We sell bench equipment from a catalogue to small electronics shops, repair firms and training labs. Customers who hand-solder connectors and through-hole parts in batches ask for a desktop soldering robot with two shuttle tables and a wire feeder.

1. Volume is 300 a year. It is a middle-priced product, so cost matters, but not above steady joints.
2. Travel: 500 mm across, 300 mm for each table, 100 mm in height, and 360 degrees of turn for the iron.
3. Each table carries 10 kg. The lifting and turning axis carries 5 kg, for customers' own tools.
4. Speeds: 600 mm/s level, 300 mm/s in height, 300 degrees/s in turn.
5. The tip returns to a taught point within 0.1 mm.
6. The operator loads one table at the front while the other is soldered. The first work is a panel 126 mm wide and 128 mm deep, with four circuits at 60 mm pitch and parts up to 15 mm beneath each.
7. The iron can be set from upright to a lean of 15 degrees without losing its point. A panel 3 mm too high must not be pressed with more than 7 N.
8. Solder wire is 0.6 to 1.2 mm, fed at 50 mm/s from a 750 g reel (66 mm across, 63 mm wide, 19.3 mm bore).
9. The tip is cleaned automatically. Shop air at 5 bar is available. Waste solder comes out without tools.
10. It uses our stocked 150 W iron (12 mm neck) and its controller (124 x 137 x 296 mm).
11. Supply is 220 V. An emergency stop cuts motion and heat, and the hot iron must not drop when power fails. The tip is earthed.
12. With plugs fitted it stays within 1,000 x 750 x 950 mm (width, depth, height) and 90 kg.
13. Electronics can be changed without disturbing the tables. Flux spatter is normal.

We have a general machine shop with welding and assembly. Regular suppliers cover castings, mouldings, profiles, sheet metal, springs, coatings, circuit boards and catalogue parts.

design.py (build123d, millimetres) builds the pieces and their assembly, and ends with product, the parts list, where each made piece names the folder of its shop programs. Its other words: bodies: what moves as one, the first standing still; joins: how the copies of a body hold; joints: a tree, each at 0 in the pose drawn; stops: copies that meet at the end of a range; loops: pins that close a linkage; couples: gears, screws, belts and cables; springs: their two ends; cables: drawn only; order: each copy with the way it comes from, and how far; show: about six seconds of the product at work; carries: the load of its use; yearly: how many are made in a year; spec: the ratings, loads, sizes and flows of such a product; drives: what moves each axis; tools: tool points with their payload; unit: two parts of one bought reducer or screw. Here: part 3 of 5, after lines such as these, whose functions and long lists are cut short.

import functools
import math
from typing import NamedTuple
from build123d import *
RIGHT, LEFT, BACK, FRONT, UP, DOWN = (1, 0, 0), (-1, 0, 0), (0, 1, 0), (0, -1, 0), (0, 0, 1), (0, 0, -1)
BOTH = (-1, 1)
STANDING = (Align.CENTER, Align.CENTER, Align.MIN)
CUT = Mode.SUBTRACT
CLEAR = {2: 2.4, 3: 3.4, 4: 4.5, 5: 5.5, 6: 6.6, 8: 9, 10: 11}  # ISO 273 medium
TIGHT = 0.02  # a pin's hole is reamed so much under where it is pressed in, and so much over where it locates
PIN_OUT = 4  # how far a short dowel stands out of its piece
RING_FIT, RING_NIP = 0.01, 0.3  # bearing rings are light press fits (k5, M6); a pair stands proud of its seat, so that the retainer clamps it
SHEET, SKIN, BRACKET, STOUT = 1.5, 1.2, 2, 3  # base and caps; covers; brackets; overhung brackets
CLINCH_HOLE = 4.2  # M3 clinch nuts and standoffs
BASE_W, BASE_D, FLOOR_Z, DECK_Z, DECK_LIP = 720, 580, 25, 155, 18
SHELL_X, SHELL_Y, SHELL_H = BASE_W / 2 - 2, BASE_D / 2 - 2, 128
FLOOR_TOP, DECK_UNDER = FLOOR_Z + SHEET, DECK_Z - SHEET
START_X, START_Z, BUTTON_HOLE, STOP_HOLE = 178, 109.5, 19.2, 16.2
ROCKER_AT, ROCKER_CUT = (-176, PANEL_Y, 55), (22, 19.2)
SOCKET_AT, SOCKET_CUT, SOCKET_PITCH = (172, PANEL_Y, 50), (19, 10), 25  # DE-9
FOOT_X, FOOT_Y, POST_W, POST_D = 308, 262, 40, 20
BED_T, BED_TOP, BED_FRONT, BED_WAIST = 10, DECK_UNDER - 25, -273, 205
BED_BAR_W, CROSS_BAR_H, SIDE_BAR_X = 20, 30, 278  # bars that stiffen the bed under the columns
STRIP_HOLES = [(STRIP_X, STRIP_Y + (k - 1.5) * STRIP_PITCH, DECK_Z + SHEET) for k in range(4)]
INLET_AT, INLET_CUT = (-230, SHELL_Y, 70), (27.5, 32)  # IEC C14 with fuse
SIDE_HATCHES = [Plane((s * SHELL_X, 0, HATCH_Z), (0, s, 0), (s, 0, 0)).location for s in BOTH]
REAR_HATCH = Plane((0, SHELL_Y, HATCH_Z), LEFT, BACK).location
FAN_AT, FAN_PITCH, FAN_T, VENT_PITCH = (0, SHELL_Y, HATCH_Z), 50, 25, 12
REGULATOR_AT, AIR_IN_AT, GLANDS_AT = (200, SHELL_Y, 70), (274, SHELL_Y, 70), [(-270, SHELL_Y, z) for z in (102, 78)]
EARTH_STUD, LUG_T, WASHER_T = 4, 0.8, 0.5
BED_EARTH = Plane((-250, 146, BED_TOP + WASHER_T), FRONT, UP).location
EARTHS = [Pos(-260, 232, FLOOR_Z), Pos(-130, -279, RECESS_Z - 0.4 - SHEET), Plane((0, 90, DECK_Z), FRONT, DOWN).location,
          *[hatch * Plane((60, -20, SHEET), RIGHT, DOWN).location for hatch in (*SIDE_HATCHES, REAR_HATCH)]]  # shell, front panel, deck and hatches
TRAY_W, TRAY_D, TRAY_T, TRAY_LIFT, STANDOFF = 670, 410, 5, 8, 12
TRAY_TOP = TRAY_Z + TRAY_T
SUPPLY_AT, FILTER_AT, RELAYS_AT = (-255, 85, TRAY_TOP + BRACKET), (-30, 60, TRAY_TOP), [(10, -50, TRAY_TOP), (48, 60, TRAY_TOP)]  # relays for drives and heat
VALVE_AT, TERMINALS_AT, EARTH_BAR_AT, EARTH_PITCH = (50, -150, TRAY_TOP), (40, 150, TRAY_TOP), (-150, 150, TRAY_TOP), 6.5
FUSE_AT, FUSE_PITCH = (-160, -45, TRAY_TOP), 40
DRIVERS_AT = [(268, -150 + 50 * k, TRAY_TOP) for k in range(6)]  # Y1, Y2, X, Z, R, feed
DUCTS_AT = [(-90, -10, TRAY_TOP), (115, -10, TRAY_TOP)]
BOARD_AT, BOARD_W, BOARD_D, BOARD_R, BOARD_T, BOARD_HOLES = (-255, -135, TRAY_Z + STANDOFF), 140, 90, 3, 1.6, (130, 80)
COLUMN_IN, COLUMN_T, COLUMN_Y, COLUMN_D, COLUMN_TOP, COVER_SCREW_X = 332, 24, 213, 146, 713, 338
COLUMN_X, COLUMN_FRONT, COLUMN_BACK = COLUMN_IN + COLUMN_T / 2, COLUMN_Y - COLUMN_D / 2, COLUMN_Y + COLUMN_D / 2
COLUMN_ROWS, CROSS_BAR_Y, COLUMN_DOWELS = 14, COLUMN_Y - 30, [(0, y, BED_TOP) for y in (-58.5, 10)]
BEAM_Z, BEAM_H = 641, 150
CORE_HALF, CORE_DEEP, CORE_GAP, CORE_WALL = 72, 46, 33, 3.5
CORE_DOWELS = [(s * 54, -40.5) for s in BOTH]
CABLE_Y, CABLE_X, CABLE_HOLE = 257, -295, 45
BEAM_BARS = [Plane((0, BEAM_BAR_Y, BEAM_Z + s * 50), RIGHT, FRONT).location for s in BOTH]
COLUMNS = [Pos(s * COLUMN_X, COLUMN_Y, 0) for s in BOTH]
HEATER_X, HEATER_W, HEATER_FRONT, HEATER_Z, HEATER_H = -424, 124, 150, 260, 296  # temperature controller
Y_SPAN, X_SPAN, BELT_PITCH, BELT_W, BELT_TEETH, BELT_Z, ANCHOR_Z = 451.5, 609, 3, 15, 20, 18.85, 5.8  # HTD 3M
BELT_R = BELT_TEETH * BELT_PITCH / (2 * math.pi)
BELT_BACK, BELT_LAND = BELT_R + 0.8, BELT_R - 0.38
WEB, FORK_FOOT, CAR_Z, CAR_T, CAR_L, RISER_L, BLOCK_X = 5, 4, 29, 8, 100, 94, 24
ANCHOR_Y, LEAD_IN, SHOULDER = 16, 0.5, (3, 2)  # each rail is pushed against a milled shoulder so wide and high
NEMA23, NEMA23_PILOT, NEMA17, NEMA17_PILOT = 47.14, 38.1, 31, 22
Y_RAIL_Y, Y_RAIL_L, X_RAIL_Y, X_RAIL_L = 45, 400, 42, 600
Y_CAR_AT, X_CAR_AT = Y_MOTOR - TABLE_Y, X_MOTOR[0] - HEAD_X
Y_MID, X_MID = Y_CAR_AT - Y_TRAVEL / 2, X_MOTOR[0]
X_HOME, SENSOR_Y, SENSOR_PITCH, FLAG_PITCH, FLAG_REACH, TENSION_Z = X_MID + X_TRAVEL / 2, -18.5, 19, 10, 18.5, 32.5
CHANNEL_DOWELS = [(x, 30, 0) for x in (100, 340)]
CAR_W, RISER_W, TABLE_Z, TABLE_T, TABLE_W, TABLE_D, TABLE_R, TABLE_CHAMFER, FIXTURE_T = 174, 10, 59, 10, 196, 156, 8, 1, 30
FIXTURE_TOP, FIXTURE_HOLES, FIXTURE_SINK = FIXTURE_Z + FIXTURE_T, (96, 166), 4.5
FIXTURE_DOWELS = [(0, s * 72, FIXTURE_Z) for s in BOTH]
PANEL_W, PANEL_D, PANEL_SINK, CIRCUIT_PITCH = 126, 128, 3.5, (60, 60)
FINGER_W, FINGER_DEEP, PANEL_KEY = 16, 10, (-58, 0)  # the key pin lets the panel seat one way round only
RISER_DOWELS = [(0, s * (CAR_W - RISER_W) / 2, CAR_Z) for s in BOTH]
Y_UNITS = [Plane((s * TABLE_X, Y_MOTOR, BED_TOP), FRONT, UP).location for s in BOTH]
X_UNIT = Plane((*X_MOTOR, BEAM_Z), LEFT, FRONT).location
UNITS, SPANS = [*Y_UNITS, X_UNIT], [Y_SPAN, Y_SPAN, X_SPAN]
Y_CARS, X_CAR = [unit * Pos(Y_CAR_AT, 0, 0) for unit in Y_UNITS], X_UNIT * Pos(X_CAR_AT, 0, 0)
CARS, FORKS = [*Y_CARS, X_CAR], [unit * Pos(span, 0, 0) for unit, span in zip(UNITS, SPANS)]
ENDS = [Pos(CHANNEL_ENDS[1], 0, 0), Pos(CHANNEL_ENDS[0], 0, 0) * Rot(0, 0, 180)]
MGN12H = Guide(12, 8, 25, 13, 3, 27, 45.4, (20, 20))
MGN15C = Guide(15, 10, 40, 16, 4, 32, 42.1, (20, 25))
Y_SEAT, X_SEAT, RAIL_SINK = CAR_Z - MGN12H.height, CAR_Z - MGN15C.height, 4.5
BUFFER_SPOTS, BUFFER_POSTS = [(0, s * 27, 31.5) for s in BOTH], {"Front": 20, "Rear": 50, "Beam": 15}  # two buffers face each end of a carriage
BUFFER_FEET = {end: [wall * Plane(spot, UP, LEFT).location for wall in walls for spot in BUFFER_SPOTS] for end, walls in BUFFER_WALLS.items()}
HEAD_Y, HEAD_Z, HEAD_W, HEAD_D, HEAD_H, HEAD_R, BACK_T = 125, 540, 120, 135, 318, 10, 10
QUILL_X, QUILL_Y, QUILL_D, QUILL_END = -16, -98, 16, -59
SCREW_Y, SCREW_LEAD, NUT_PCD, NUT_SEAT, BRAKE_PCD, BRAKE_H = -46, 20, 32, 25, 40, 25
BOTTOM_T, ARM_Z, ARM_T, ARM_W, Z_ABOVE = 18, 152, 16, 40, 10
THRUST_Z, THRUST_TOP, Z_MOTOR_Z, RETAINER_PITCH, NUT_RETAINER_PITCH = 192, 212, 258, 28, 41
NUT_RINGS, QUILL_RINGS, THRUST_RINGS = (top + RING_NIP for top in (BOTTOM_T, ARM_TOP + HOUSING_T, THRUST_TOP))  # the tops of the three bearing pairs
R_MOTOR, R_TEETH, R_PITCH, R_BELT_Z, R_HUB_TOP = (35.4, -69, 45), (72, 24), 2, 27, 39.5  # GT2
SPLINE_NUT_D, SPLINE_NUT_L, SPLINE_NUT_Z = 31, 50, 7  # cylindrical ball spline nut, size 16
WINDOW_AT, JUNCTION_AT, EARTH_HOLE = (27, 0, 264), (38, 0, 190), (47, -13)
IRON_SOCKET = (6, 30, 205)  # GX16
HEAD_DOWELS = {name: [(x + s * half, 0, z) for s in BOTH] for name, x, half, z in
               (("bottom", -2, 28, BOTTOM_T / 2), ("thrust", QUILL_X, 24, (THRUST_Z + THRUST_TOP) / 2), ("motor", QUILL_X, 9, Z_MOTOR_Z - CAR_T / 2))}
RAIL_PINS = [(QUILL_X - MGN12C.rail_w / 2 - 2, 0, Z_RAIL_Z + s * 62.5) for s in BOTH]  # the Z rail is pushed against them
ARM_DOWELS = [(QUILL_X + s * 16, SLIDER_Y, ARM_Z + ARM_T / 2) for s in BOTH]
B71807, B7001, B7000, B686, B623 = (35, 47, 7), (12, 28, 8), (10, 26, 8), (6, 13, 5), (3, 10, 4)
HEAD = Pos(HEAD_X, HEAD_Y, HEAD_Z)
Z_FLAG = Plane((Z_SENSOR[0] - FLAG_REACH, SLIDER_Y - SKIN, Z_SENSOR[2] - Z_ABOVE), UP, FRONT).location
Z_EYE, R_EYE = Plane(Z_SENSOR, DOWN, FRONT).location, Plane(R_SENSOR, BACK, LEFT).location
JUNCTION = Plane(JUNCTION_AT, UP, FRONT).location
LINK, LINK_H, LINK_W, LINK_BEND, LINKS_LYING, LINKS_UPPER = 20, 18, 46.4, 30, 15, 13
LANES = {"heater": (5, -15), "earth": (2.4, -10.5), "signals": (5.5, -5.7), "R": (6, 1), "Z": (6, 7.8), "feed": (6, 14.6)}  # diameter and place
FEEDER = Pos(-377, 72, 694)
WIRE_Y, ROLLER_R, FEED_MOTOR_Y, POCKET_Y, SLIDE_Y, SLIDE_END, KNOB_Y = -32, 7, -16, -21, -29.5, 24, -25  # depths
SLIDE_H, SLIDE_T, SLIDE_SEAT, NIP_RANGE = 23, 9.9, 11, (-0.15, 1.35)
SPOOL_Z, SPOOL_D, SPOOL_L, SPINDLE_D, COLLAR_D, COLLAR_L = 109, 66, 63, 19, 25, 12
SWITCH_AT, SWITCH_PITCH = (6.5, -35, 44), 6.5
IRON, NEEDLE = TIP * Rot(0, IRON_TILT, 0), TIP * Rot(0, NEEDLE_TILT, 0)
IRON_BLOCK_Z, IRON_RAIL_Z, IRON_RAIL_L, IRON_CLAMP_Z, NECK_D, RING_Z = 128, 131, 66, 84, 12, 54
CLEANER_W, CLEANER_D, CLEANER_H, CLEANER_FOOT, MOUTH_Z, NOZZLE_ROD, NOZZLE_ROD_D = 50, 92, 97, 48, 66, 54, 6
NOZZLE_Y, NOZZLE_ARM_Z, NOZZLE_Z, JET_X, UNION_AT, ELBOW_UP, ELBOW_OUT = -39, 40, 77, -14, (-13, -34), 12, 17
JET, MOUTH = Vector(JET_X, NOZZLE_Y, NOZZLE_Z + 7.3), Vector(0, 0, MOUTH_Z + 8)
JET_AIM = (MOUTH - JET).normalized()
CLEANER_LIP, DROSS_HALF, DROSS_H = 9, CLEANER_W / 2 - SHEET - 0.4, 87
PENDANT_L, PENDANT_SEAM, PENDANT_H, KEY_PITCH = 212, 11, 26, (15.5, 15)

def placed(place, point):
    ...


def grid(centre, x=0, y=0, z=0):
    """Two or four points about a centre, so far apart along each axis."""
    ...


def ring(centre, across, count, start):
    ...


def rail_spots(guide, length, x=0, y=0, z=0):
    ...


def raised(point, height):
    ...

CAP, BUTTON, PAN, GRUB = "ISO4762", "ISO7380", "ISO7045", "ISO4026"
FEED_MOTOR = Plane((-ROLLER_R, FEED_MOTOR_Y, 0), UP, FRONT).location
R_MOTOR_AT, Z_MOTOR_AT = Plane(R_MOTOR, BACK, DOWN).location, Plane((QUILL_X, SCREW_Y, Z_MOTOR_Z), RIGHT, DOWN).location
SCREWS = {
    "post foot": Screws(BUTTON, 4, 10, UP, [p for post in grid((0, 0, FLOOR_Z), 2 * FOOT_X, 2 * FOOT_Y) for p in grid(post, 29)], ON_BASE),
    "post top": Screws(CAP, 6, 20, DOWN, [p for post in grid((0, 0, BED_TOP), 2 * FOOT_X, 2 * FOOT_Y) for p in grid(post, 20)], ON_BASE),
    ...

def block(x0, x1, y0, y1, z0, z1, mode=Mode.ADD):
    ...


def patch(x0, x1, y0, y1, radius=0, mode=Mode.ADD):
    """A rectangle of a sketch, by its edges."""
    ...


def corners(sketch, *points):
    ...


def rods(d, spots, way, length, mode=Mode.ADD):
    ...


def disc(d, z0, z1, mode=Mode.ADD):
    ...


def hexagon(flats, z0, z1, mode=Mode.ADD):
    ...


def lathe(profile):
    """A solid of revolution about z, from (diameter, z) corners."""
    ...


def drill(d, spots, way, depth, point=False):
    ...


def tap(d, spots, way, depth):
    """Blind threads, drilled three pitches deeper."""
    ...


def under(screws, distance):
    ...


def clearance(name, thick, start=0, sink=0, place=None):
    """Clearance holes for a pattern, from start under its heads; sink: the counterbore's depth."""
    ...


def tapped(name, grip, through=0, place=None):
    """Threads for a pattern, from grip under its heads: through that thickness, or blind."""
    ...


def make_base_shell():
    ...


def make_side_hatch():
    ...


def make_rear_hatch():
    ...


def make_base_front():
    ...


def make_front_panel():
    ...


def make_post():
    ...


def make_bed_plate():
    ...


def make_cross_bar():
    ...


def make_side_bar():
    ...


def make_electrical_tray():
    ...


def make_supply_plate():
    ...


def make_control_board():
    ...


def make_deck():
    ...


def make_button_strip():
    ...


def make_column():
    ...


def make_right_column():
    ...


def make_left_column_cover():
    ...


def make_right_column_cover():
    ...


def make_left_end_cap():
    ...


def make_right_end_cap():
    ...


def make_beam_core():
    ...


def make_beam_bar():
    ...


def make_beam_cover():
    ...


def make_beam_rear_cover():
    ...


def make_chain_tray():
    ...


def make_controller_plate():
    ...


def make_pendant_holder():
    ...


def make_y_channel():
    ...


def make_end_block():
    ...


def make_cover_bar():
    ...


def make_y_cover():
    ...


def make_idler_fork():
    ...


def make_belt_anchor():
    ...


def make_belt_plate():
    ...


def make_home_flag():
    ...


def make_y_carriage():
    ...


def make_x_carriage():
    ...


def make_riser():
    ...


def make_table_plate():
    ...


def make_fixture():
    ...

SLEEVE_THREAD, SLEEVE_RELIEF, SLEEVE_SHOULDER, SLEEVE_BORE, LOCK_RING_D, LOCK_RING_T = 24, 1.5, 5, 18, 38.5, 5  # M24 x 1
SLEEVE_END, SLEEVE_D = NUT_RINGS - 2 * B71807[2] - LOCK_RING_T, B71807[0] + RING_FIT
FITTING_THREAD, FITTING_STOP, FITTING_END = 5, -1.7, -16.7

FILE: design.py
def make_nozzle_arm():
    with BuildPart() as arm:
        with BuildSketch(Plane.XY.offset(NOZZLE_ARM_Z)) as outline:
            patch(-15, 15, -5, 0)
            patch(-5.5, 5.5, NOZZLE_Y - 9, 0)
            fillet(corners(outline, (-5.5, -5), (5.5, -5)), 2.2)
        extrude(amount=10)
        drill(NOZZLE_ROD_D + 0.1, [(0, NOZZLE_Y, NOZZLE_ARM_Z)], UP, 10)
        clearance("nozzle arm", 5)
        tapped("nozzle rod", 2, 9)
    return arm.part


def make_nozzle_rod():
    with BuildPart() as rod:
        disc(NOZZLE_ROD_D, 0, NOZZLE_ROD)
    return rod.part


def make_air_nozzle():
    with BuildPart() as nozzle:
        block(JET_X - 6, 6, NOZZLE_Y - 8, NOZZLE_Y + 6, NOZZLE_Z, NOZZLE_Z + 12)
        drill(NOZZLE_ROD_D + 0.1, [(0, NOZZLE_Y, NOZZLE_Z)], UP, 12)
        tapped("nozzle rod", 3, 8)
        tap(5, [(JET_X, NOZZLE_Y, NOZZLE_Z)], UP, 6)
        drill(1.2, [JET], JET_AIM, 10)  # blows past the tip into the middle of the mouth
    return nozzle.part


# Bought: fasteners and bearings

SCREW_HEADS = {(CAP, 3): (5.5, 3), (CAP, 4): (7, 4), (CAP, 5): (8.5, 5), (CAP, 6): (10, 6), (CAP, 8): (13, 8), (BUTTON, 3): (5.7, 1.65), (BUTTON, 4): (7.6, 2.2),
               (PAN, 2): (4, 1.6), (PAN, 3): (5.6, 2.4), (PAN, 4): (8, 3.1), (GRUB, 3): (3, 0), (GRUB, 4): (4, 0)}


def make_screw(kind, d, length):
    across, high = SCREW_HEADS[kind, d]
    with BuildPart() as screw:
        disc(d, -length, 0)
        chamfer(screw.edges().sort_by(Axis.Z)[0], 0.12 * d)
        if high:
            disc(across, 0, high)
            rim = screw.edges().sort_by(Axis.Z)[-1]
            chamfer(rim, 0.08 * d) if kind == CAP else fillet(rim, high * (0.85 if kind == BUTTON else 0.55))
        if kind == PAN:
            with Locations((0, 0, high)), PolarLocations(0, 2, angular_range=180):
                Box(d, d / 5, high, mode=CUT)
        else:
            hexagon(d * (0.75 if kind == CAP else 0.5), high - 0.45 * d, high, CUT)
    return screw.part


def make_nut(d, flats, high):
    with BuildPart() as nut:
        hexagon(flats, 0, high)
        disc(d, 0, high, CUT)
    return nut.part


def make_ring(bore, outside, high):
    with BuildPart() as part:
        disc(outside, 0, high)
        disc(bore, 0, high, CUT)
    return part.part


def make_inner_ring(bore, outside, wide):
    return make_ring(bore, bore + 0.32 * (outside - bore), wide)


def make_outer_ring(bore, outside, wide):
    return make_ring(bore + 0.32 * (outside - bore) + 0.1, outside, wide)


def make_dowel(d, length):
    with BuildPart() as dowel:
        disc(d, 0, length)
        chamfer(dowel.edges().filter_by(GeomType.CIRCLE), d / 10)
    return dowel.part


def make_clinch_nut():
    with BuildPart() as nut:
        lathe([(3, -0.9), (4.2, -0.9), (4.2, 0), (6.3, 0), (6.3, 1.5), (3, 1.5)])
    return nut.part


def make_pillar(d, flats, high, stud, deep):
    with BuildPart() as pillar:
        hexagon(flats, 0, high)
        disc(d, -stud, 0)
        disc(d, high - deep, high, CUT)
    return pillar.part


def make_lock_nut(d):
    with BuildPart() as nut:
        disc(d + 4.5, 0, 2.5)
        hexagon(17, 2.5, 7)
        disc(d, 0, 7, CUT)
    return nut.part


def make_ring_terminal(d):
    with BuildPart() as lug:
        disc(2 * d, 0, LUG_T)
        block(0, 12, -1.8, 1.8, 0, LUG_T)
        rods(4, [(6.5, 0, 2.1)], RIGHT, 7)
        disc(d + 0.3, 0, LUG_T, CUT)
    return lug.part


def make_foot():
    with BuildPart() as foot:
        lathe([(0, 8), (38, 8), (36, 12), (16, 15), (10, 15), (10, 45), (0, 45)])
    return foot.part


def make_pad(d, high):
    with BuildPart() as pad:
        disc(d, 0, high)
        chamfer(pad.edges().sort_by(Axis.Z)[-1], high / 4)
    return pad.part


def make_buffer():
    with BuildPart() as buffer:
        disc(15, 0, 15)
        disc(4, -8, 0)
    return buffer.part


def make_grommet(bore, hole, wall):
    with BuildPart() as grommet:
        lathe([(bore, -2), (hole - 1, -2), (1.1 * hole, 0), (hole, 0), (hole, wall), (hole + 3, wall), (hole + 3, wall + 2), (bore, wall + 2)])
    return grommet.part


def make_gland(d, bore, high):
    with BuildPart() as gland:  # drawn tight on its cable
        lathe([(bore, -8), (d, -8), (d, 5.5), (d + 3, 5.5), (d + 3, high - 4), (d, high), (bore, high)])
        hexagon(d + 3, 0, 3.5)
        disc(bore, 0, high, CUT)
    return gland.part


def make_thumb_screw():
    with BuildPart() as knob:
        lathe([(0, -16), (4, -16), (4, 0), (8, 0), (8, 6), (16, 6), (16, 9.5), (0, 9.5)])
        drill(1, ring((0, 0, 6), 16.4, 24, 0), UP, 3.5)
    return knob.part


def make_shoulder_screw():
    with BuildPart() as screw:
        lathe([(0, -7), (3, -7), (3, 0), (4, 0), (4, 10), (7, 10), (7, 13), (0, 13)])
        hexagon(2.5, 11, 13, CUT)
    return screw.part


# Bought: guides and drives

def rail_section(guide, play, length, mode):
    with BuildSketch(Plane.YZ) as section:
        patch(-guide.rail_w / 2 - play, guide.rail_w / 2 + play, 0, guide.rail_h + play)
        with Locations(*[(s * guide.rail_w / 2, 0.65 * guide.rail_h) for s in BOTH]):
            RegularPolygon(1.3 - play * math.sqrt(2), 4, mode=CUT)
    extrude(section.sketch, amount=length / 2, both=True, mode=mode)


def make_rail(guide, length):
    with BuildPart() as rail:
        rail_section(guide, 0, length, Mode.ADD)
        drill(6, rail_spots(guide, length), UP, RAIL_SINK)
        drill(3.5, rail_spots(guide, length), DOWN, guide.rail_h)
    return rail.part


def make_rail_block(guide):
    with BuildPart() as runner:
        block(6.5 - guide.length / 2, guide.length / 2 - 6.5, -guide.width / 2, guide.width / 2, guide.gap, guide.height)
        block(-guide.length / 2, guide.length / 2, 0.4 - guide.width / 2, guide.width / 2 - 0.4, guide.gap, guide.height - 0.5)
        rail_section(guide, 0.05, guide.length, CUT)
        drill(3, grid((0, 0, guide.height), *guide.holes), DOWN, 4)
    return runner.part


def make_nema23():
    with BuildPart() as motor:
        block(-28.2, 28.2, -28.2, 28.2, -56, 0)
        chamfer(motor.edges().filter_by(Axis.Z), 3)
        with BuildSketch(Plane.XY.offset(-5)), GridLocations(NEMA23 + 10, NEMA23 + 10, 2, 2):
            RectangleRounded(19.6, 19.6, 4.8)
        extrude(amount=-51, mode=CUT)
        drill(5, grid((0, 0, 0), NEMA23, NEMA23), DOWN, 5)
        disc(NEMA23_PILOT, 0, 1.6)
        disc(8.1, -20, 1.6, CUT)
        block(28.2, 34, -6, 6, -52, -44)  # keyed four-pole socket
    return motor.part


def make_nema17():
    with BuildPart() as motor:
        block(-21.15, 21.15, -21.15, 21.15, -40, 0)
        chamfer(motor.edges().filter_by(Axis.Z), 4.5)
        disc(NEMA17_PILOT, 0, 2)
        disc(5.1, -20, 2, CUT)
        drill(3, grid((0, 0, 0), NEMA17, NEMA17), DOWN, 5)
        block(21.15, 26, -6, 6, -39, -33)  # keyed four-pole socket
    return motor.part


def make_motor_shaft(d, length):
    with BuildPart() as shaft:
        disc(d, -19.9, length)
        chamfer(shaft.edges().sort_by(Axis.Z)[-1], 0.3)
        block(-d, d, d / 2 - 0.5, d, 3, length, CUT)
    return shaft.part

class Belt(NamedTuple):
    """A toothed belt round a pulley at the origin and one at x = span."""
    pitch: float
    teeth: tuple
    span: float
    wide: float
    back: float
    land: float
    tooth: float

    def layout(self):
        r1, r2 = (n * self.pitch / math.tau for n in self.teeth)
        lean = math.asin((r1 - r2) / self.span)
        return r1, r2, lean, self.span * math.cos(lean), r2 * (math.pi - 2 * lean), r1 * (math.pi + 2 * lean)

    def stations(self):
        *_, run, far, near = self.layout()
        count = round((2 * run + far + near) / self.pitch)
        return [(k + 0.5) * (2 * run + far + near) / count for k in range(count)]

    def point(self, s, out=0):
        r1, r2, lean, run, far, _ = self.layout()
        if s < run:
            x, r, angle, on = 0, r1, math.pi / 2 - lean, s
        elif s < 2 * run + far:
            x, r, angle, on = self.span, r2, math.pi / 2 - lean - min(s - run, far) / r2, max(s - run - far, 0)
        else:
            x, r, angle, on = 0, r1, lean - math.pi / 2 - (s - 2 * run - far) / r1, 0
        return x + (r + out) * math.cos(angle) + on * math.sin(angle), (r + out) * math.sin(angle) - on * math.cos(angle)

    def phase(self, k):
        """The angle at which a tooth lies in pulley k."""
        x, y = (min, max)[k](self.point(s) for s in self.stations())
        return math.degrees(math.atan2(y, x - k * self.span))


R_LINE = Vector(R_MOTOR[0] - QUILL_X, R_MOTOR[1] - QUILL_Y)
R_PINION = Pos(R_MOTOR[:2]).inverse() * R_MOTOR_AT
R_ANGLE = math.degrees(math.atan2(R_LINE.Y, R_LINE.X))
Y_BELT, X_BELT = (Belt(BELT_PITCH, (BELT_TEETH, BELT_TEETH), span, BELT_W, BELT_BACK - BELT_R, BELT_R - BELT_LAND, 1.15) for span in (Y_SPAN, X_SPAN))
R_BELT = Belt(R_PITCH, R_TEETH, R_LINE.length, 6, 0.38, 0.25, 0.7)


def make_belt(belt):
    r1, r2, _, run, far, _ = belt.layout()
    tooth = [(-0.3, 0), (-0.15, belt.tooth), (0.15, belt.tooth), (0.3, 0)]
    with BuildPart() as loop:
        with BuildSketch():
            Polygon(*[belt.point(s, belt.back) for s in (2 * run + far, run + far, run, 0)], align=None)
            Circle(r1 + belt.back)
            with Locations((belt.span, 0)):
                Circle(r2 + belt.back)
            Polygon(*[belt.point(s + u * belt.pitch, -belt.land - deep) for s in belt.stations() for u, deep in tooth][::-1], align=None, mode=CUT)
        extrude(amount=belt.wide / 2, both=True)
    return loop.part


def toothed_rim(belt, k, middle, flange_d, turn=0):
    radius, face = belt.layout()[k] - belt.land, belt.wide / 2 + 0.6
    with BuildSketch(Plane.XY.offset(middle)) as teeth:
        Circle(radius)
        with PolarLocations(radius, belt.teeth[k], belt.phase(k) + turn):
            Trapezoid(0.95 * belt.pitch, 2 * belt.tooth + 0.2, 73, rotation=90, mode=CUT)
    extrude(teeth.sketch, amount=face, both=True)
    disc(flange_d, middle - face - 1.2, middle - face)
    disc(flange_d, middle + face, middle + face + 1.2)


def make_drive_pulley():
    with BuildPart() as pulley:
        toothed_rim(Y_BELT, 0, BELT_Z, 23)
        disc(16, 2.2, 10)
        disc(8, 0, CAR_Z, CUT)
        tapped("pulley", -1, 6)
        tapped("pulley lock", -1, 6)
    return pulley.part


def make_idler_wheel():
    with BuildPart() as wheel:
        toothed_rim(Y_BELT, 1, BELT_Z, 23)
        disc(9, 0, CAR_Z, CUT)
        for s in BOTH:
            drill(11.05, [(0, 0, BELT_Z + s * 4.2)], (0, 0, s), 6)
    return wheel.part


def make_idler_bearings():
    with BuildPart() as races:  # two 685-2Z on a spacer
        disc(7, WEB + FORK_FOOT, BELT_Z + 10)
        for s in BOTH:
            rods(11, [(0, 0, BELT_Z + s * 4.25)], (0, 0, s), 5)
        disc(5, 0, CAR_Z, CUT)
    return races.part


def make_r_pulley():
    here = Pos(-QUILL_X, -QUILL_Y, 0)
    with BuildPart() as pulley:
        toothed_rim(R_BELT, 0, R_BELT_Z, 50, R_ANGLE)
        disc(LOCK_RING_D, NUT_RINGS, R_BELT_Z)
        disc(48, R_BELT_Z + 4.5, R_HUB_TOP)
        disc(SLEEVE_D + TIGHT, 0, R_HUB_TOP, CUT)
        tapped("r pulley", -2, 10, here)
    return pulley.part


def make_r_pinion():
    with BuildPart() as pinion:
        toothed_rim(R_BELT, 1, R_BELT_Z, 19, R_ANGLE)
        disc(16, R_BELT_Z + 4.5, R_BELT_Z + 11.2)
        disc(5, 0, R_HUB_TOP, CUT)
        tapped("r pinion", -2, 8, R_PINION)
        tapped("r pinion lock", -2, 8, R_PINION)
    return pinion.part


BALL_THREAD, BALL_NUT_L, COUPLING_Z = (BOTTOM_T + BRAKE_H + 1, THRUST_RINGS - 2 * B7000[2]), 30, THRUST_TOP + 9
QUILL_SHOULDER = QUILL_RINGS - 2 * B7001[2]


def make_ball_screw():
    (low, top), tail, journal = BALL_THREAD, B686[0] + RING_FIT / 2, B7000[0] + RING_FIT
    with BuildPart() as screw:
        lathe([(0, 12), (5, 12), (tail, 12.5), (tail, BOTTOM_T), (6, BOTTOM_T), (6, low), (12, low), (12, top), (journal, top), (journal, THRUST_RINGS - 1),
               (10, THRUST_RINGS - 1), (10, COUPLING_Z), (8, COUPLING_Z), (8, COUPLING_Z + 9), (0, COUPLING_Z + 9)])
        block(-3, 3, 2.5, 4, 12, BOTTOM_T + 12, CUT)  # drives the brake's hub
    return screw.part


def make_ball_nut():
    with BuildPart() as nut:
        disc(40, 0, 8)
        block(-20, 20, -15, 15, 0, 8, Mode.INTERSECT)
        disc(24, -BALL_NUT_L, 0)
        disc(12.2, -BALL_NUT_L, 8, CUT)
        drill(CLEAR[4], ring((0, 0, 0), NUT_PCD, 4, 45), UP, 8)
    return nut.part


def make_coupling():
    with BuildPart() as coupling:  # each shaft ends in its hub, short of the solid spider
        lathe([(8, 0), (20, 0), (20, 9), (17, 9), (17, 16), (20, 16), (20, 25), (8, 25), (8, 15.5), (0, 15.5), (0, 9.5), (8, 9.5)])
    return coupling.part


def make_brake():
    with BuildPart() as brake:
        lathe([(12, 0), (46, 0), (46, BRAKE_H), (12, BRAKE_H), (12, 6.1), (33, 6.1), (33, 1.9), (12, 1.9)])
        drill(3.2, ring((0, 0, 0), BRAKE_PCD, 3, 60), UP, BRAKE_H)
    return brake.part


def make_brake_disc():
    with BuildPart() as rotor:
        lathe([(6, 1), (10.5, 1), (10.5, 2), (32, 2), (32, 6), (10.5, 6), (10.5, 9), (6, 9)])
        block(-3, 3, 2.5, 3, 1, 9)
    return rotor.part


def make_spline_shaft():
    journal = B7001[0] + RING_FIT
    with BuildPart() as shaft:
        lathe([(0, QUILL_END), (QUILL_D - 1, QUILL_END), (QUILL_D, QUILL_END + 0.5), (QUILL_D, QUILL_SHOULDER), (journal, QUILL_SHOULDER), (journal, QUILL_RINGS - 1),
               (12, QUILL_RINGS - 1), (12, QUILL_RINGS + 9), (0, QUILL_RINGS + 9)])
        drill(3, grid((0, 0, QUILL_END), QUILL_D), UP, QUILL_SHOULDER - QUILL_END)
    return shaft.part


def make_spline_nut():
    with BuildPart() as nut:
        disc(SPLINE_NUT_D, 0, SPLINE_NUT_L)
        chamfer(nut.edges().filter_by(GeomType.CIRCLE), LEAD_IN)
        disc(QUILL_D + 0.1, 0, SPLINE_NUT_L, CUT)
        rods(2.94, grid((0, 0, 0), QUILL_D), UP, SPLINE_NUT_L)  # the two rows of balls
        with Locations((0, -SPLINE_NUT_D / 2, SPLINE_NUT_L / 2)):
            Box(3.5, 4, 17.5, mode=CUT)  # keyway, for the pulley's set screw
    return nut.part


def make_home_sensor():
    with BuildPart() as sensor:
        block(-12.5, 12.5, -3.5, 3.5, 0, 3)
        block(-3.5, 3.5, -6.7, 6.7, 0, 18)
        block(-3.5, 3.5, -2.5, 2.5, 8, 18, CUT)
        drill(3.2, grid((0, 0, 0), SENSOR_PITCH), UP, 3)
    return sensor.part


def make_wire_switch():
    with BuildPart() as switch:
        block(-5, 1.5, 0, 5.8, -6.4, 6.4)
        block(-6.1, -5, 1.3, 4.5, -5, 0)  # the lever, held in by the wire
        with Locations(*[(3.2, 2.9, z) for z in (-5, 0, 5)]):
            Box(3.5, 0.5, 1.2)
        drill(2.1, grid((0, 0, 0), z=SWITCH_PITCH), BACK, 5.8)
    return switch.part


def link_eyes(length):
    with BuildSketch(Plane.XZ) as cheek:
        Circle(LINK_H / 2)
        patch(0, length, -LINK_H / 2, LINK_H / 2)
        Circle(2.6, mode=CUT)
    for s in BOTH:
        extrude(Pos(0, s * (LINK_W / 2 - 1), 0) * cheek.sketch, amount=1, both=True)


def link_pins(x, length):
    with BuildSketch(Plane.XZ) as cheek:
        patch(x - length, x, -LINK_H / 2, LINK_H / 2)
        with Locations((x, 0)):
            Circle(LINK_H / 2)
    for s in BOTH:
        extrude(Pos(0, s * (LINK_W / 2 - 3.2), 0) * cheek.sketch, amount=1, both=True)
        rods(5, [(x, s * (LINK_W / 2 - 3), 0)], (0, s, 0), 2.9)


@functools.cache
def make_chain_link():
    with BuildPart() as link:
        link_eyes(LINK / 2 + 0.8)
        link_pins(LINK, LINK / 2 + 0.8)
        for s in BOTH:
            block(LINK / 2 - 0.8, LINK / 2 + 0.8, s * (LINK_W / 2 - 3), s * LINK_W / 2, -LINK_H / 2, LINK_H / 2)
            block(4, LINK - 4, 4.3 - LINK_W / 2, LINK_W / 2 - 4.3, s * (LINK_H / 2 - 2), s * LINK_H / 2)
            block(LINK / 2, LINK - 4, 4 - LINK_W / 2, LINK_W / 2 - 4, s * (LINK_H / 2 - 2), s * LINK_H / 2)
    return link.part


def make_chain_start():
    with BuildPart() as end:
        link_pins(0, LINK + 5)
        block(-LINK - 5, -10, 2.2 - LINK_W / 2, LINK_W / 2 - 2.2, -LINK_H / 2 - 1, 1.5 - LINK_H / 2)
        clearance("chain start", 2.5)
    return end.part


def make_chain_end():
    with BuildPart() as end:
        link_eyes(LINK + 5)
        block(10, LINK + 5, -LINK_W / 2, LINK_W / 2, LINK_H / 2 - 2, LINK_H / 2)
        clearance("chain end", 2)
    return end.part


def make_cable_clamp():
    with BuildPart() as comb:
        block(-2.5, 2.5, 4.2 - LINK_W / 2, LINK_W / 2 - 4.2, 2 - LINK_H / 2, 5)
        for d, lane in LANES.values():
            drill(d, [(-2.5, lane, 0)], RIGHT, 5)
    return comb.part


# Bought: electrics and air

def make_power_supply():
    with BuildPart() as supply:
        block(-57.5, 57.5, -107.5, 107.5, 0, 30)
        block(-56, 56, -107.5, -90.5, 8, 30, CUT)
        drill(58, [(15, 55, 30)], DOWN, 2)
        drill(4, grid((0, 0, 0), 50, 150), UP, 5)
    return supply.part


def make_supply_terminals():
    with BuildPart() as barrier:
        block(-43, 43, -106, -92, 8, 14)
        with Locations((0, -99, 8)), GridLocations(9.5, 0, 9, 1):
            Box(8.5, 14, 12, align=STANDING)
    return barrier.part


def make_filter_terminals():
    with BuildPart() as barrier:
        Box(46, 32, 2, align=STANDING)
        with GridLocations(32, 20, 2, 2):
            Box(12, 10, 8, align=STANDING)
    return barrier.part


def flanged_case(length, wide, high, pitch, foot, screw):
    block(-length / 2, length / 2, -wide / 2, wide / 2, 0, high)
    block(-pitch / 2 - 4, pitch / 2 + 4, -wide / 2, wide / 2, 0, foot)
    drill(CLEAR[screw], grid((0, 0, 0), pitch), UP, foot)


def make_driver():
    with BuildPart() as driver:
        flanged_case(96, 26.5, 60, 108, 3, 4)
        block(14, 44, -8, 8, 60, 69)  # signal plug
        block(-44, -10, -8, 8, 60, 69)  # supply and motor plug
    return driver.part


def make_module(high):
    with BuildPart() as module:
        flanged_case(48, 36, high, 60, 2, 4)
    return module.part


def make_terminal_strip():
    with BuildPart() as strip:
        flanged_case(62, 26, 14, 72, 3, 3)
        with Locations((0, 0, 14)), GridLocations(5, 0, 12, 1):
            Box(3, 26, 3, mode=CUT)
    return strip.part


def make_control_fuse():
    with BuildPart() as holder:
        flanged_case(30, 14, 14, FUSE_PITCH, 3, 3)
        block(-6, 6, -2, 2, 14, 22)
    return holder.part


def make_earth_bar():
    with BuildPart() as bar:
        flanged_case(67, 9, 10, 78, 3, 4)
        with Locations((0, 0, 10)), GridLocations(EARTH_PITCH, 0, 10, 1):
            Cylinder(2.7, 2, align=STANDING)
    return bar.part


def make_duct():
    with BuildPart() as duct:
        block(-12.5, 12.5, -180, 180, 0, 30)
        block(-11, 11, -180, 180, 2, 30, CUT)
        with Locations((0, 0, 8)), GridLocations(0, 20, 1, 17):
            Box(25, 8, 22, align=STANDING, mode=CUT)
        drill(CLEAR[4], grid((0, 0, 0), 0, 300), UP, 2)
    return duct.part


def make_air_valve():
    with BuildPart() as valve:
        block(-22, 22, -13.5, 13.5, 0, 18)
        block(-62, -22, -9, 24, 0.5, 17.5)
        rods(10, [(0, -29, 9)], BACK, 58)
        drill(3.3, grid((0, 0, 0), 17.5), UP, 18)
    return valve.part


def make_regulator():
    with BuildPart() as regulator:  # its knob stands outside the rear wall
        block(-20, 20, -20, 20, -35, -SHEET)
        lathe([(0, -SHEET), (28, -SHEET), (28, 7), (25, 7), (24, 26), (0, 26)])
        rods(12, [(-34, 0, -20)], RIGHT, 68)
        rods(11, grid((0, 0, -20), 56), DOWN, 20)
    return regulator.part


def make_air_inlet():
    with BuildPart() as union:
        disc(14, -20, 8)
        hexagon(17, 0, 4)
        disc(6, -20, 8, CUT)
    return union.part


def make_fan():
    with BuildPart() as fan:
        with BuildSketch():
            RectangleRounded(60, 60, 4)
            Circle(28.5, mode=CUT)
        extrude(amount=FAN_T)
        disc(31, 0, 23)
        block(-29, 29, -1.5, 1.5, 0, 3)
        with Locations((0, 0, 13)), PolarLocations(20.5, 7):
            Box(13, 1, 17, rotation=(35, 0, 0))
        drill(4.3, grid((0, 0, 0), FAN_PITCH, FAN_PITCH), UP, FAN_T)
    return fan.part


def snap_case(cut, deep, rim):
    block(0.1 - cut[0] / 2, cut[0] / 2 - 0.1, 0.1 - cut[1] / 2, cut[1] / 2 - 0.1, -deep, 0)
    chamfer(edges().filter_by(Axis.Z), 1.5)
    block(-cut[0] / 2 - 1, cut[0] / 2 + 1, -cut[1] / 2 - 1, cut[1] / 2 + 1, 0, rim)
    with BuildSketch(Plane.XZ) as barbs:
        Polygon((-cut[0] / 2 - 0.5, -SHEET), (0.2 - cut[0] / 2, -7), (cut[0] / 2 - 0.2, -7), (cut[0] / 2 + 0.5, -SHEET), align=None)
    extrude(barbs.sketch, amount=3, both=True)


def make_mains_inlet():
    with BuildPart() as inlet:
        snap_case(INLET_CUT, 24, 3)
        block(-12, 12, -3, 13, -15, 3, CUT)
        with Locations((-7, 3, -17), (0, 7, -17), (7, 3, -17)):
            Box(2, 4, 30)
    return inlet.part


def make_rocker_case():
    with BuildPart() as case:
        snap_case(ROCKER_CUT, 12.5, 2)
        with Locations((0, 0, -16)), GridLocations(11, 7, 2, 2):
            Box(4.8, 0.8, 8)
    return case.part


def make_rocker():
    with BuildPart() as rocker:
        with BuildSketch(Plane.XZ):
            Polygon((-10, 2), (10, 2), (10, 7), (0, 4), (-10, 3), align=None)
        extrude(amount=8.5, both=True)
    return rocker.part


def make_push_button():
    with BuildPart() as button:
        lathe([(0, -32), (16, -32), (16, -14), (19, -14), (19, 0), (22, 0), (22, 1), (20, 2), (17, 2), (17, 1), (13.5, 1), (13.5, 2.3), (0, 2.3)])
    return button.part


def make_stop_switch():
    with BuildPart() as switch:
        lathe([(0, -32), (15, -32), (15, -12), (16, -12), (16, 0), (23, 0), (23, 9), (12, 11), (12, 13), (0, 13)])
    return switch.part


def make_stop_mushroom():
    with BuildPart() as head:
        disc(30, 13, 25)
        fillet(head.edges().sort_by(Axis.Z)[-1], 4)
        chamfer(head.edges().sort_by(Axis.Z)[0], 3)
    return head.part


def d_shell(wide, z0, z1, mode=Mode.ADD):
    with BuildSketch(Plane.XY.offset(z0)) as shell:
        Trapezoid(wide, wide - 9, 80)
        fillet(shell.vertices(), 2)
    extrude(shell.sketch, amount=z1 - z0, mode=mode)


def make_pendant_socket():
    with BuildPart() as socket:  # DE-9
        block(-15.4, 15.4, -6.2, 6.2, -SHEET - 3, -SHEET)
        d_shell(17, -12, 4)
        drill(3, grid((0, 0, 0), SOCKET_PITCH), DOWN, 6)
    return socket.part


def make_pendant_plug():
    with BuildPart() as plug:  # DE-9, moulded on
        with BuildSketch(Plane.XZ):
            Polygon((-16.5, 4.5), (16.5, 4.5), (16.5, 22), (9, 26), (7, 38), (-7, 38), (-9, 26), (-16.5, 22), align=None)
        extrude(amount=7.5, both=True)
        fillet(plug.edges(), 1.5)
        d_shell(18, 0.3, 4.5)
        d_shell(17, 0.3, 4.5, CUT)
        lathe([(0, 38), (11, 38), (10.5, 42), (9, 42), (9, 43), (10, 43), (9.5, 46), (8, 46), (8, 47), (9, 47), (8, 52), (0, 52)])
        rods(7, grid((0, 0, 20), SOCKET_PITCH), UP, 24)
        rods(3, grid((0, 0, 1.5), SOCKET_PITCH), UP, 3)
    return plug.part


def make_iron_socket():
    with BuildPart() as socket:
        lathe([(0, -12), (9, -12), (9, -7.5), (16, -7.5), (16, -2.5), (19, -2.5), (19, 0), (16, 0), (16, 11.5), (13.2, 11.5), (13.2, 1), (0, 1)])
    return socket.part


def make_iron_plug():
    with BuildPart() as plug:  # GX16, with its screw ring and cable clamp
        lathe([(0, 1), (12.9, 1), (12.9, 11.5), (16, 11.5), (16, 5.5), (19, 5.5), (19, 14.5), (17, 14.5), (17, 29), (11, 32), (11, 40), (0, 40)])
        block(-8.5, 8.5, -2.5, 2.5, 34, 39)
    return plug.part


PENDANT_PORT = Plane((0, 4.5, 16), RIGHT, FRONT).location


def pendant_outline(z):
    with BuildSketch(Plane.XY.offset(z)) as outline:
        side = [(40, 0), (39, 95), (51, 145), (51, PENDANT_L)]
        Polygon(*side, *[(-x, y) for x, y in side[::-1]], align=None)
        fillet(outline.vertices().filter_by(lambda v: 0 < v.Y < PENDANT_L), 120)
        fillet(outline.vertices().filter_by(lambda v: not 1 < v.Y < PENDANT_L - 1), 13)
    return outline.sketch


def make_pendant_case():
    with BuildPart() as case:
        extrude(pendant_outline(PENDANT_SEAM), amount=PENDANT_H - PENDANT_SEAM)
        fillet(case.edges().group_by(Axis.Z)[-1], 3.5)
        block(-32, 32, 22, 138, PENDANT_H - 1, PENDANT_H, CUT)
        block(-35, 35, 142, 194, PENDANT_H - 2, PENDANT_H, CUT)
        with Locations(PENDANT_PORT):
            Box(18, 9, 4.5, align=STANDING, mode=CUT)
            drill(3, grid((0, 0, 0), SOCKET_PITCH), UP, 4.5)
    return case.part


def make_pendant_back():
    with BuildPart() as back:
        extrude(pendant_outline(0), amount=PENDANT_SEAM)
        fillet(back.edges().group_by(Axis.Z)[0], 5)
    return back.part


def make_pendant_keys():
    with BuildPart() as keys:
        with BuildSketch(Plane.XY.offset(PENDANT_H - 1)):
            with Locations((0, 72)), GridLocations(KEY_PITCH[0], KEY_PITCH[1] - 1, 4, 7):
                RectangleRounded(13, 11, 2)
            with Locations((0, 130)), GridLocations(22, 0, 3, 1):
                RectangleRounded(16, 9, 2)
        extrude(amount=1.2)
    return keys.part


def make_slab(*sizes):
    with BuildPart() as slab:
        block(*sizes)
    return slab.part


CONTROLLER = Pos(HEATER_X, HEATER_FRONT, HEATER_Z)
HEATER_D = COLUMN_BACK + SKIN - HEATER_FRONT
HEATER_PORT = Plane((29, HEATER_D - 5, 58), RIGHT, BACK).location  # its GX16 outlet


def make_temperature_controller():
    with BuildPart() as case:
        block(-HEATER_W / 2, HEATER_W / 2, 0, HEATER_D, 0, HEATER_H)
        fillet(case.edges().filter_by(Axis.Y), 3)
        block(-42, -20, -2, 0, 88, 114)  # its mains rocker
        block(-39, -23, -5, -2, 91, 111)
        rods(12, grid((0, HEATER_D / 2, 0), HEATER_W - 24, HEATER_D - 20), DOWN, 6)
        tapped("heater", BRACKET, 8, CONTROLLER.inverse())
        rods(16, [HEATER_PORT.position], BACK, 11.5)
        drill(13.2, [placed(HEATER_PORT, (0, 0, 1))], BACK, 10.5)
    return case.part


def make_controller_keys():
    with BuildPart() as keys:
        rods(13, [(x, 0, 207) for x in (-21, -1, 19)], FRONT, 4)
    return keys.part


def make_air_elbow(d, length, flats, way):
    with BuildPart() as elbow:
        disc(d, -length, 0)
        hexagon(flats, 0, 5)
        disc(9.5, 5, ELBOW_UP + 5.5)
        rods(9, [(0, 0, ELBOW_UP)], way, ELBOW_OUT)
        rods(11, [raised(Vector(way) * (ELBOW_OUT - 1.5), ELBOW_UP)], way, 1.5)
        disc(2.5, -length, ELBOW_UP + 1, CUT)
        drill(4, [(0, 0, ELBOW_UP)], way, ELBOW_OUT)
    return elbow.part


def make_tube_fitting():
    with BuildPart() as fitting:
        lathe([(0, FITTING_THREAD), (6, FITTING_THREAD), (6, 0), (9.8, 0), (9.8, -14), (8.8, -14.5), (0, -14.5)])
        hexagon(10, -4, 0)
        disc(3, FITTING_STOP, FITTING_THREAD, CUT)
        disc(4.2, FITTING_END, FITTING_STOP, CUT)
        disc(5.9, FITTING_END, -10, CUT)
    return fitting.part


def make_tube_collet():
    with BuildPart() as collet:  # its teeth bite the tube until its collar is pressed
        lathe([(4, -10), (5.9, -10), (5.9, -15.6), (8, -15.6), (8, FITTING_END), (4, FITTING_END)])
    return collet.part


def make_brass_wool():
    with BuildPart() as wool:  # a soft tangle of shavings
        block(SKIN - DROSS_HALF, DROSS_HALF - SKIN, 4, CLEANER_D - SKIN, SKIN, DROSS_H)
        fillet(wool.edges(), 10)
    return wool.part


# Bought: iron, solder and the work

def make_iron_handle():
    with BuildPart() as handle:
        lathe([(7, 44), (10, 44), (10, 52), (NECK_D, 52), (NECK_D, IRON_CLAMP_Z + 10), (16, IRON_CLAMP_Z + 10), (17.5, 96), (17.5, 165), (15, 168), (8, 169), (7, 174), (0, 174), (0, 62), (7, 62)])
    return handle.part


def make_heater_insert():
    with BuildPart() as heater:  # sensor pin, coil round the tip's shank, stainless tube, five-pin plug
        lathe([(0, 16), (1.5, 16), (1.5, 30), (4.5, 30), (4.5, 14), (8, 14), (8, 44), (7, 44), (7, 61), (0, 61)])
    return heater.part


def make_solder_tip():
    with BuildPart() as tip:  # copper under 0.3 of iron, with a tinned point; its shank lies in the coil and takes the sensor
        lathe([(0, 0), (1, 0), (5, 10), (5, 11), (8, 12), (8, 14), (4.4, 14), (4.4, 29), (1.6, 29), (1.6, 15), (0, 15)])
    return tip.part


def make_sleeve_nut():
    with BuildPart() as sleeve:
        lathe([(5.6, 9), (7, 9), (10, 11), (10, 38), (14, 41), (14, 50.5), (13, 51), (10, 51), (10, 42), (8.2, 39), (8.2, 12), (8, 12), (5.6, 11.2)])
        drill(1, ring((0, 0, 38), 14.4, 24, 0), UP, 13)  # knurled
    return sleeve.part


def make_spool():
    with BuildPart() as reel:
        lathe([(SPINDLE_D + 0.3, 0), (SPOOL_D, 0), (SPOOL_D, 4), (24, 4), (24, SPOOL_L - 4), (SPOOL_D, SPOOL_L - 4), (SPOOL_D, SPOOL_L - 1), (SPOOL_D - 2, SPOOL_L), (SPINDLE_D + 0.3, SPOOL_L)])
    return reel.part


def make_work_panel():
    with BuildPart() as panel:
        with BuildSketch():
            RectangleRounded(PANEL_W, PANEL_D, 3)
            with Locations(Vector(PANEL_KEY).rotate(Axis.Z, -90)):
                Circle(2.2, mode=CUT)
        extrude(amount=-BOARD_T)
    return panel.part


def make_work_parts(parts):
    with BuildPart() as fitted:  # the larger parts of four circuits
        for x, y, *size in parts:
            with Locations((x, y)), GridLocations(*CIRCUIT_PITCH, 2, 2):
                Box(*size, align=STANDING)
    return fitted.part


def make_work_sockets():
    with BuildPart() as sockets:
        with Locations((-19, 0.5 - PANEL_D / 2, -BOARD_T - 2)), GridLocations(CIRCUIT_PITCH[0], 0, 2, 1):
            Box(8, 6, 4)
    return sockets.part


SCREW_WORDS = {CAP: "Cap screw", BUTTON: "Button screw", PAN: "Pan screw", GRUB: "Set screw"}
SCREW_PLACES, SCREW_COPIES = {}, {}
for name, screws in SCREWS.items():
    for k, (_, frame) in enumerate(screws.on):
        for spot in screws.spots:
            like = SCREW_PLACES.setdefault(screws[:3], [])
            like.append(frame * Plane(spot, z_dir=-Vector(screws.way)).location)
            SCREW_COPIES.setdefault((name, k), []).append(f"{SCREW_WORDS[screws.kind]} M{screws.d}x{screws.length}-{len(like)}")


def copies(piece, places):
    return [place * piece for place in places]


def all_screws(*size):
    return copies(make_screw(*size), SCREW_PLACES[size])


def facing(point, way=FRONT):
    return Plane(point, RIGHT if way[0] == 0 else BACK, way).location


def between(a, b, way):
    return IRON * Plane(a, b - a, way).location


def behind(name, grip):
    """The places of a pattern's nuts."""
    screws = SCREWS[name]
    return [frame * facing(p, tuple(screws.way)) for _, frame in screws.on for p in under(screws, grip)]


CLINCHED = {"hook": SHEET + SKIN, "panel": 2 * SHEET, "side hatch": 2 * SHEET, "rear hatch": 2 * SHEET, "beam cover": SKIN + SHEET, "nozzle arm": 5 + SHEET}
LUGS = [*[stud * Pos(0, 0, SHEET) for stud in EARTHS], EARTHS[0] * Pos(0, 0, SHEET + LUG_T + WASHER_T + 3.2) * Rot(0, 0, 90), BED_EARTH]
FEET = [Pos(p) for p in grid((0, 0, 0), 2 * FOOT_X, 2 * FOOT_Y)]
BUTTONS = [*[facing(p) for p in grid((0, -SHELL_Y, START_Z), 2 * START_X)], *[Pos(p) for p in STRIP_HOLES[:3]]]
QUILL, BALL_SCREW = HEAD * Pos(QUILL_X, QUILL_Y, 0), HEAD * Pos(QUILL_X, SCREW_Y, 0)
NEMA23_AT, NEMA17_AT = [*UNITS, HEAD * Z_MOTOR_AT], [HEAD * R_MOTOR_AT, FEEDER * FEED_MOTOR]
SENSORS = [*[unit * Pos(home, SENSOR_Y, WEB) for unit, home in zip(UNITS, (Y_CAR_AT, Y_CAR_AT, X_HOME))], HEAD * Z_EYE, HEAD * R_EYE]
WORK = [car * Pos(0, 0, FIXTURE_TOP - PANEL_SINK + BOARD_T) * Rot(0, 0, 90) for car in Y_CARS]
SPOOL, ROLLER = FEEDER * facing((0, 0, SPOOL_Z)), FEEDER * facing((ROLLER_R, WIRE_Y, 0))
NUT_BEARINGS = [QUILL * Pos(0, 0, NUT_RINGS - k * B71807[2]) for k in (2, 1)]
QUILL_BEARINGS = [QUILL * Pos(0, 0, QUILL_RINGS - k * B7001[2]) for k in (2, 1)]
THRUST_BEARINGS = [BALL_SCREW * Pos(0, 0, THRUST_RINGS - k * B7000[2]) for k in (2, 1)]
DOWELS = [frame * Pos(raised(p, -7)) for frames, spots in ((Y_UNITS, CHANNEL_DOWELS), (Y_CARS, FIXTURE_DOWELS), (COLUMNS, COLUMN_DOWELS)) for frame in frames for p in spots]
SHORT_DOWELS = [*[car * facing((0, ANCHOR_Y, CAR_Z + PIN_OUT), DOWN) for car in CARS], *[HEAD * facing((x, BACK_T, z)) for x, _, z in RAIL_PINS],
                *[HEAD * facing((x, y - PIN_OUT, z), BACK) for spots in (*HEAD_DOWELS.values(), ARM_DOWELS) for x, y, z in spots],
                *[car * facing((*PANEL_KEY, FIXTURE_TOP - 1.5), DOWN) for car in Y_CARS]]
IRON_PORT, NIP_SPRING = HEAD * facing(IRON_SOCKET, RIGHT), FEEDER * facing((SLIDE_SEAT, KNOB_Y, 0), RIGHT)

if __name__ == "__main__":
    assembly = Compound(children=[
        make_base_shell(),  # Base shell-1
        *copies(make_side_hatch(), SIDE_HATCHES),  # Side hatch
        REAR_HATCH * make_rear_hatch(),  # Rear hatch-1
        make_base_front(),  # Base front-1
        make_front_panel(),  # Front panel-1
        *copies(make_post(), [foot * Pos(0, 0, FLOOR_TOP) for foot in FEET]),  # Post
        *copies(make_foot(), FEET),  # Foot
        *copies(make_pad(44, 8), FEET),  # Foot pad
        *copies(make_nut(10, 16, 8.4), [foot * Pos(0, 0, FLOOR_Z - 8.4) for foot in FEET]),  # Nut M10
        *copies(make_ring(4, 7.1, TRAY_LIFT), [Pos(p) for p in under(SCREWS["tray"], TRAY_TOP - FLOOR_Z)]),  # Tray standoff
        *copies(make_ring(3, CLINCH_HOLE, STANDOFF), [Pos(p) for p in under(SCREWS["board"], BOARD_T + STANDOFF)]),  # Board standoff
        *copies(make_dowel(EARTH_STUD, 12), EARTHS),  # Earth stud
        *copies(make_ring_terminal(EARTH_STUD), LUGS),  # Earth terminal
        *copies(make_ring(4.3, 8, WASHER_T), [*[lug * Pos(0, 0, LUG_T) for lug in LUGS], BED_EARTH * Pos(0, 0, -WASHER_T)]),  # Lock washer
        *copies(make_nut(EARTH_STUD, 7, 3.2), [*[lug * Pos(0, 0, LUG_T + WASHER_T) for lug in LUGS[:-1]], *behind("fan", SHEET + FAN_T)]),  # Nut M4
        Pos(EARTH_BAR_AT) * make_earth_bar(),  # Earth bar-1
        make_electrical_tray(),  # Electrical tray-1
        make_supply_plate(),  # Supply plate-1
        Pos(BOARD_AT) * make_control_board(),  # Control board-1
        Pos(SUPPLY_AT) * make_power_supply(),  # Power supply-1
        Pos(SUPPLY_AT) * make_supply_terminals(),  # Supply terminals-1
        *copies(make_driver(), [Pos(p) for p in DRIVERS_AT]),  # Stepper driver
        *copies(make_duct(), [Pos(p) for p in DUCTS_AT]),  # Wiring duct
        *copies(make_module(38), [Pos(p) for p in RELAYS_AT]),  # Stop relay
        Pos(FILTER_AT) * make_module(29),  # Mains filter-1
        Pos(raised(FILTER_AT, 29)) * make_filter_terminals(),  # Filter terminals-1
        Pos(TERMINALS_AT) * make_terminal_strip(),  # Fuse strip-1
        Pos(FUSE_AT) * make_control_fuse(),  # Control fuse-1
        HEAD * JUNCTION * make_terminal_strip(),  # Terminal strip-1
        Pos(VALVE_AT) * make_air_valve(),  # Air valve-1

        facing(REGULATOR_AT, BACK) * make_regulator(),  # Air regulator-1
        facing(REGULATOR_AT, BACK) * make_nut(28, 32, 5),  # Regulator nut-1
        facing(AIR_IN_AT, BACK) * make_air_inlet(),  # Air inlet-1
        facing(AIR_IN_AT) * Pos(0, 0, SHEET) * make_nut(14, 17, 4),  # Air inlet nut-1
        facing(FAN_AT) * make_fan(),  # Fan-1
        facing(INLET_AT, BACK) * make_mains_inlet(),  # Mains inlet-1
        facing(ROCKER_AT) * make_rocker_case(),  # Mains switch-1
        facing(ROCKER_AT) * make_rocker(),  # Mains rocker-1
        facing(SOCKET_AT) * make_pendant_socket(),  # Pendant socket-1
        *copies(make_pillar(3, 5, 4.5, 5, 4), [facing(p) for p in grid(SOCKET_AT, SOCKET_PITCH)]),  # Jack post
        *copies(make_push_button(), BUTTONS),  # Push button
        *copies(make_ring(13.5, 17, 1), [at * Pos(0, 0, 1) for at in BUTTONS[:2]]),  # Button lens
        *copies(make_nut(19, 22, 3), [at * Pos(0, 0, -3 - SHEET * (1 if k < 2 else 2)) for k, at in enumerate(BUTTONS)]),  # Button nut
        Pos(STRIP_HOLES[3]) * make_stop_switch(),  # Emergency stop-1
        Pos(STRIP_HOLES[3]) * make_stop_mushroom(),  # Stop mushroom-1
        Pos(raised(STRIP_HOLES[3], -2 * SHEET - 4)) * make_nut(16, 19, 4),  # Stop nut-1
        make_bed_plate(),  # Bed plate-1
        make_cross_bar(),  # Cross bar-1
        *copies(make_side_bar(), [Pos(s * SIDE_BAR_X, 0, 0) for s in BOTH]),  # Side bar
        *copies(make_pillar(4, 7, DECK_UNDER - BED_TOP, 8, 10), [Pos(p) for p in under(SCREWS["deck"], DECK_Z - BED_TOP)]),  # Deck pillar
        make_deck(),  # Deck-1
        make_button_strip(),  # Button strip-1
        COLUMNS[0] * make_column(),  # Column-1
        COLUMNS[1] * make_right_column(),  # Right column-1
        COLUMNS[0] * make_left_column_cover(),  # Left column cover-1
        COLUMNS[1] * make_right_column_cover(),  # Right column cover-1
        *copies(make_gland(12, 6, 22), [facing(p, BACK) for p in GLANDS_AT]),  # Cable gland
        *copies(make_nut(12, 15, 2.8), [facing(p) * Pos(0, 0, SHEET) for p in GLANDS_AT]),  # Gland nut
        HEAD * Pos(*EARTH_HOLE, BOTTOM_T) * make_gland(8, 3, 14),  # Head gland-1
        Pos(CABLE_X, CABLE_Y, BEAM_Z + CORE_HALF) * make_grommet(38, CABLE_HOLE, SHEET),  # Grommet-1
        *copies(make_grommet(3.5, 6.6, WEB), [sensor * Pos(-25, 0, -WEB) for sensor in SENSORS[:3]]),  # Sensor grommet
        *copies(make_clinch_nut(), [p for name, grip in CLINCHED.items() for p in behind(name, grip)]),  # Clinch nut
        make_pendant_holder(),  # Pendant holder-1
        COLUMNS[0] * make_left_end_cap(),  # Left end cap-1
        COLUMNS[1] * make_right_end_cap(),  # Right end cap-1
        X_UNIT * make_beam_core(),  # Beam core-1
        *copies(make_dowel(6, 32), [X_UNIT * facing((X_MID + s * (COLUMN_IN + COLUMN_T), *spot), (-s, 0, 0)) for s in (1, -1) for spot in CORE_DOWELS]),  # Beam dowel
        *copies(make_beam_bar(), BEAM_BARS),  # Beam bar
        make_beam_cover(),  # Beam cover-1
        make_beam_rear_cover(),  # Beam rear cover-1
        make_chain_tray(),  # Chain tray-1
        make_controller_plate(),  # Controller plate-1
        CONTROLLER * make_temperature_controller(),  # Temperature controller-1
        CONTROLLER * make_slab(-18, 16, -0.5, 0, 225, 242),  # Controller window-1
        CONTROLLER * make_controller_keys(),  # Controller keys-1
        *copies(make_y_channel(), Y_UNITS),  # Y channel
        *copies(make_end_block(), [unit * end for unit in Y_UNITS for end in ENDS]),  # End block
        *copies(make_cover_bar(), Y_UNITS),  # Cover bar
        *copies(make_y_cover(), Y_UNITS),  # Y cover
        *copies(make_rail(MGN12H, Y_RAIL_L), [unit * Pos(Y_MID, s * Y_RAIL_Y, Y_SEAT) for unit in Y_UNITS for s in BOTH]),  # Y rail
        *copies(make_rail_block(MGN12H), [car * Pos(p) for car in Y_CARS for p in grid((0, 0, Y_SEAT), 2 * BLOCK_X, 2 * Y_RAIL_Y)]),  # Y block
        *copies(make_rail(MGN15C, X_RAIL_L), [X_UNIT * Pos(X_MID, s * X_RAIL_Y, X_SEAT) for s in BOTH]),  # X rail
        *copies(make_rail_block(MGN15C), [X_CAR * Pos(p) for p in grid((0, 0, X_SEAT), 2 * BLOCK_X, 2 * X_RAIL_Y)]),  # X block
        *copies(make_pillar(4, 7, BUFFER_POSTS["Front"], 8, 10), BUFFER_FEET["Front"]),  # Front buffer post
        *copies(make_pillar(4, 7, BUFFER_POSTS["Rear"], 8, 10), BUFFER_FEET["Rear"]),  # Rear buffer post
        *copies(make_pillar(4, 7, BUFFER_POSTS["Beam"], 8, 10), BUFFER_FEET["Beam"]),  # Beam buffer post
        *copies(make_buffer(), [foot * Pos(0, 0, BUFFER_POSTS[end]) for end, feet in BUFFER_FEET.items() for foot in feet]),  # End buffer
        *copies(make_nema23(), NEMA23_AT),  # Axis motor
        *copies(make_motor_shaft(8, 21), NEMA23_AT),  # Axis motor shaft
        *copies(make_nema17(), NEMA17_AT),  # Small motor
        *copies(make_motor_shaft(5, 24), NEMA17_AT),  # Small motor shaft
        *copies(make_drive_pulley(), UNITS),  # Drive pulley
        *copies(make_idler_fork(), FORKS),  # Idler fork
        *copies(make_idler_wheel(), FORKS),  # Idler pulley
        *copies(make_idler_bearings(), FORKS),  # Idler bearings
        *copies(make_dowel(5, 30), [fork * Pos(0, 0, WEB + 1) for fork in FORKS]),  # Idler pin
        *copies(make_belt(Y_BELT), [unit * Pos(0, 0, BELT_Z) for unit in Y_UNITS]),  # Y belt
        X_UNIT * Pos(0, 0, BELT_Z) * make_belt(X_BELT),  # X belt-1
        *copies(make_belt_anchor(), CARS),  # Belt anchor
        *copies(make_belt_plate(), CARS),  # Belt plate
        *copies(make_home_sensor(), SENSORS),  # Home sensor
        *copies(make_home_flag(), [*[car * Pos(0, 0, CAR_Z) for car in CARS], HEAD * Z_FLAG]),  # Home flag
        *copies(make_y_carriage(), Y_CARS),  # Y carriage
        *copies(make_riser(), [car * Pos(0, s * (CAR_W - RISER_W) / 2, 0) for car in Y_CARS for s in BOTH]),  # Riser
        *copies(make_dowel(4, 35), [car * Pos(raised(p, 1)) for car in Y_CARS for p in RISER_DOWELS]),  # Riser dowel
        *copies(make_table_plate(), Y_CARS),  # Table plate
        *copies(make_dowel(6, 12), DOWELS),  # Dowel
        *copies(make_dowel(4, 12), SHORT_DOWELS),  # Short dowel
        *copies(make_fixture(), Y_CARS),  # Fixture
        *copies(make_work_panel(), WORK),  # Work panel
        *copies(make_work_parts([(-12, 2, 23, 14, 8)]), WORK),  # Work digits
        *copies(make_work_parts([(16, 4, 4, 4, 11), (10, -4, 4, 5, 5), (23, -3, 4, 4, 7), (20, -14, 5, 4, 4), (18, 16, 7, 4, 3), (-12, -17, 10, 5, 2)]), WORK),  # Work parts
        *copies(make_work_parts([(-27, -8, 3, 5, 7)]), WORK),  # Work jumpers
        *copies(make_work_sockets(), WORK),  # Work sockets
        X_CAR * make_x_carriage(),  # X carriage-1
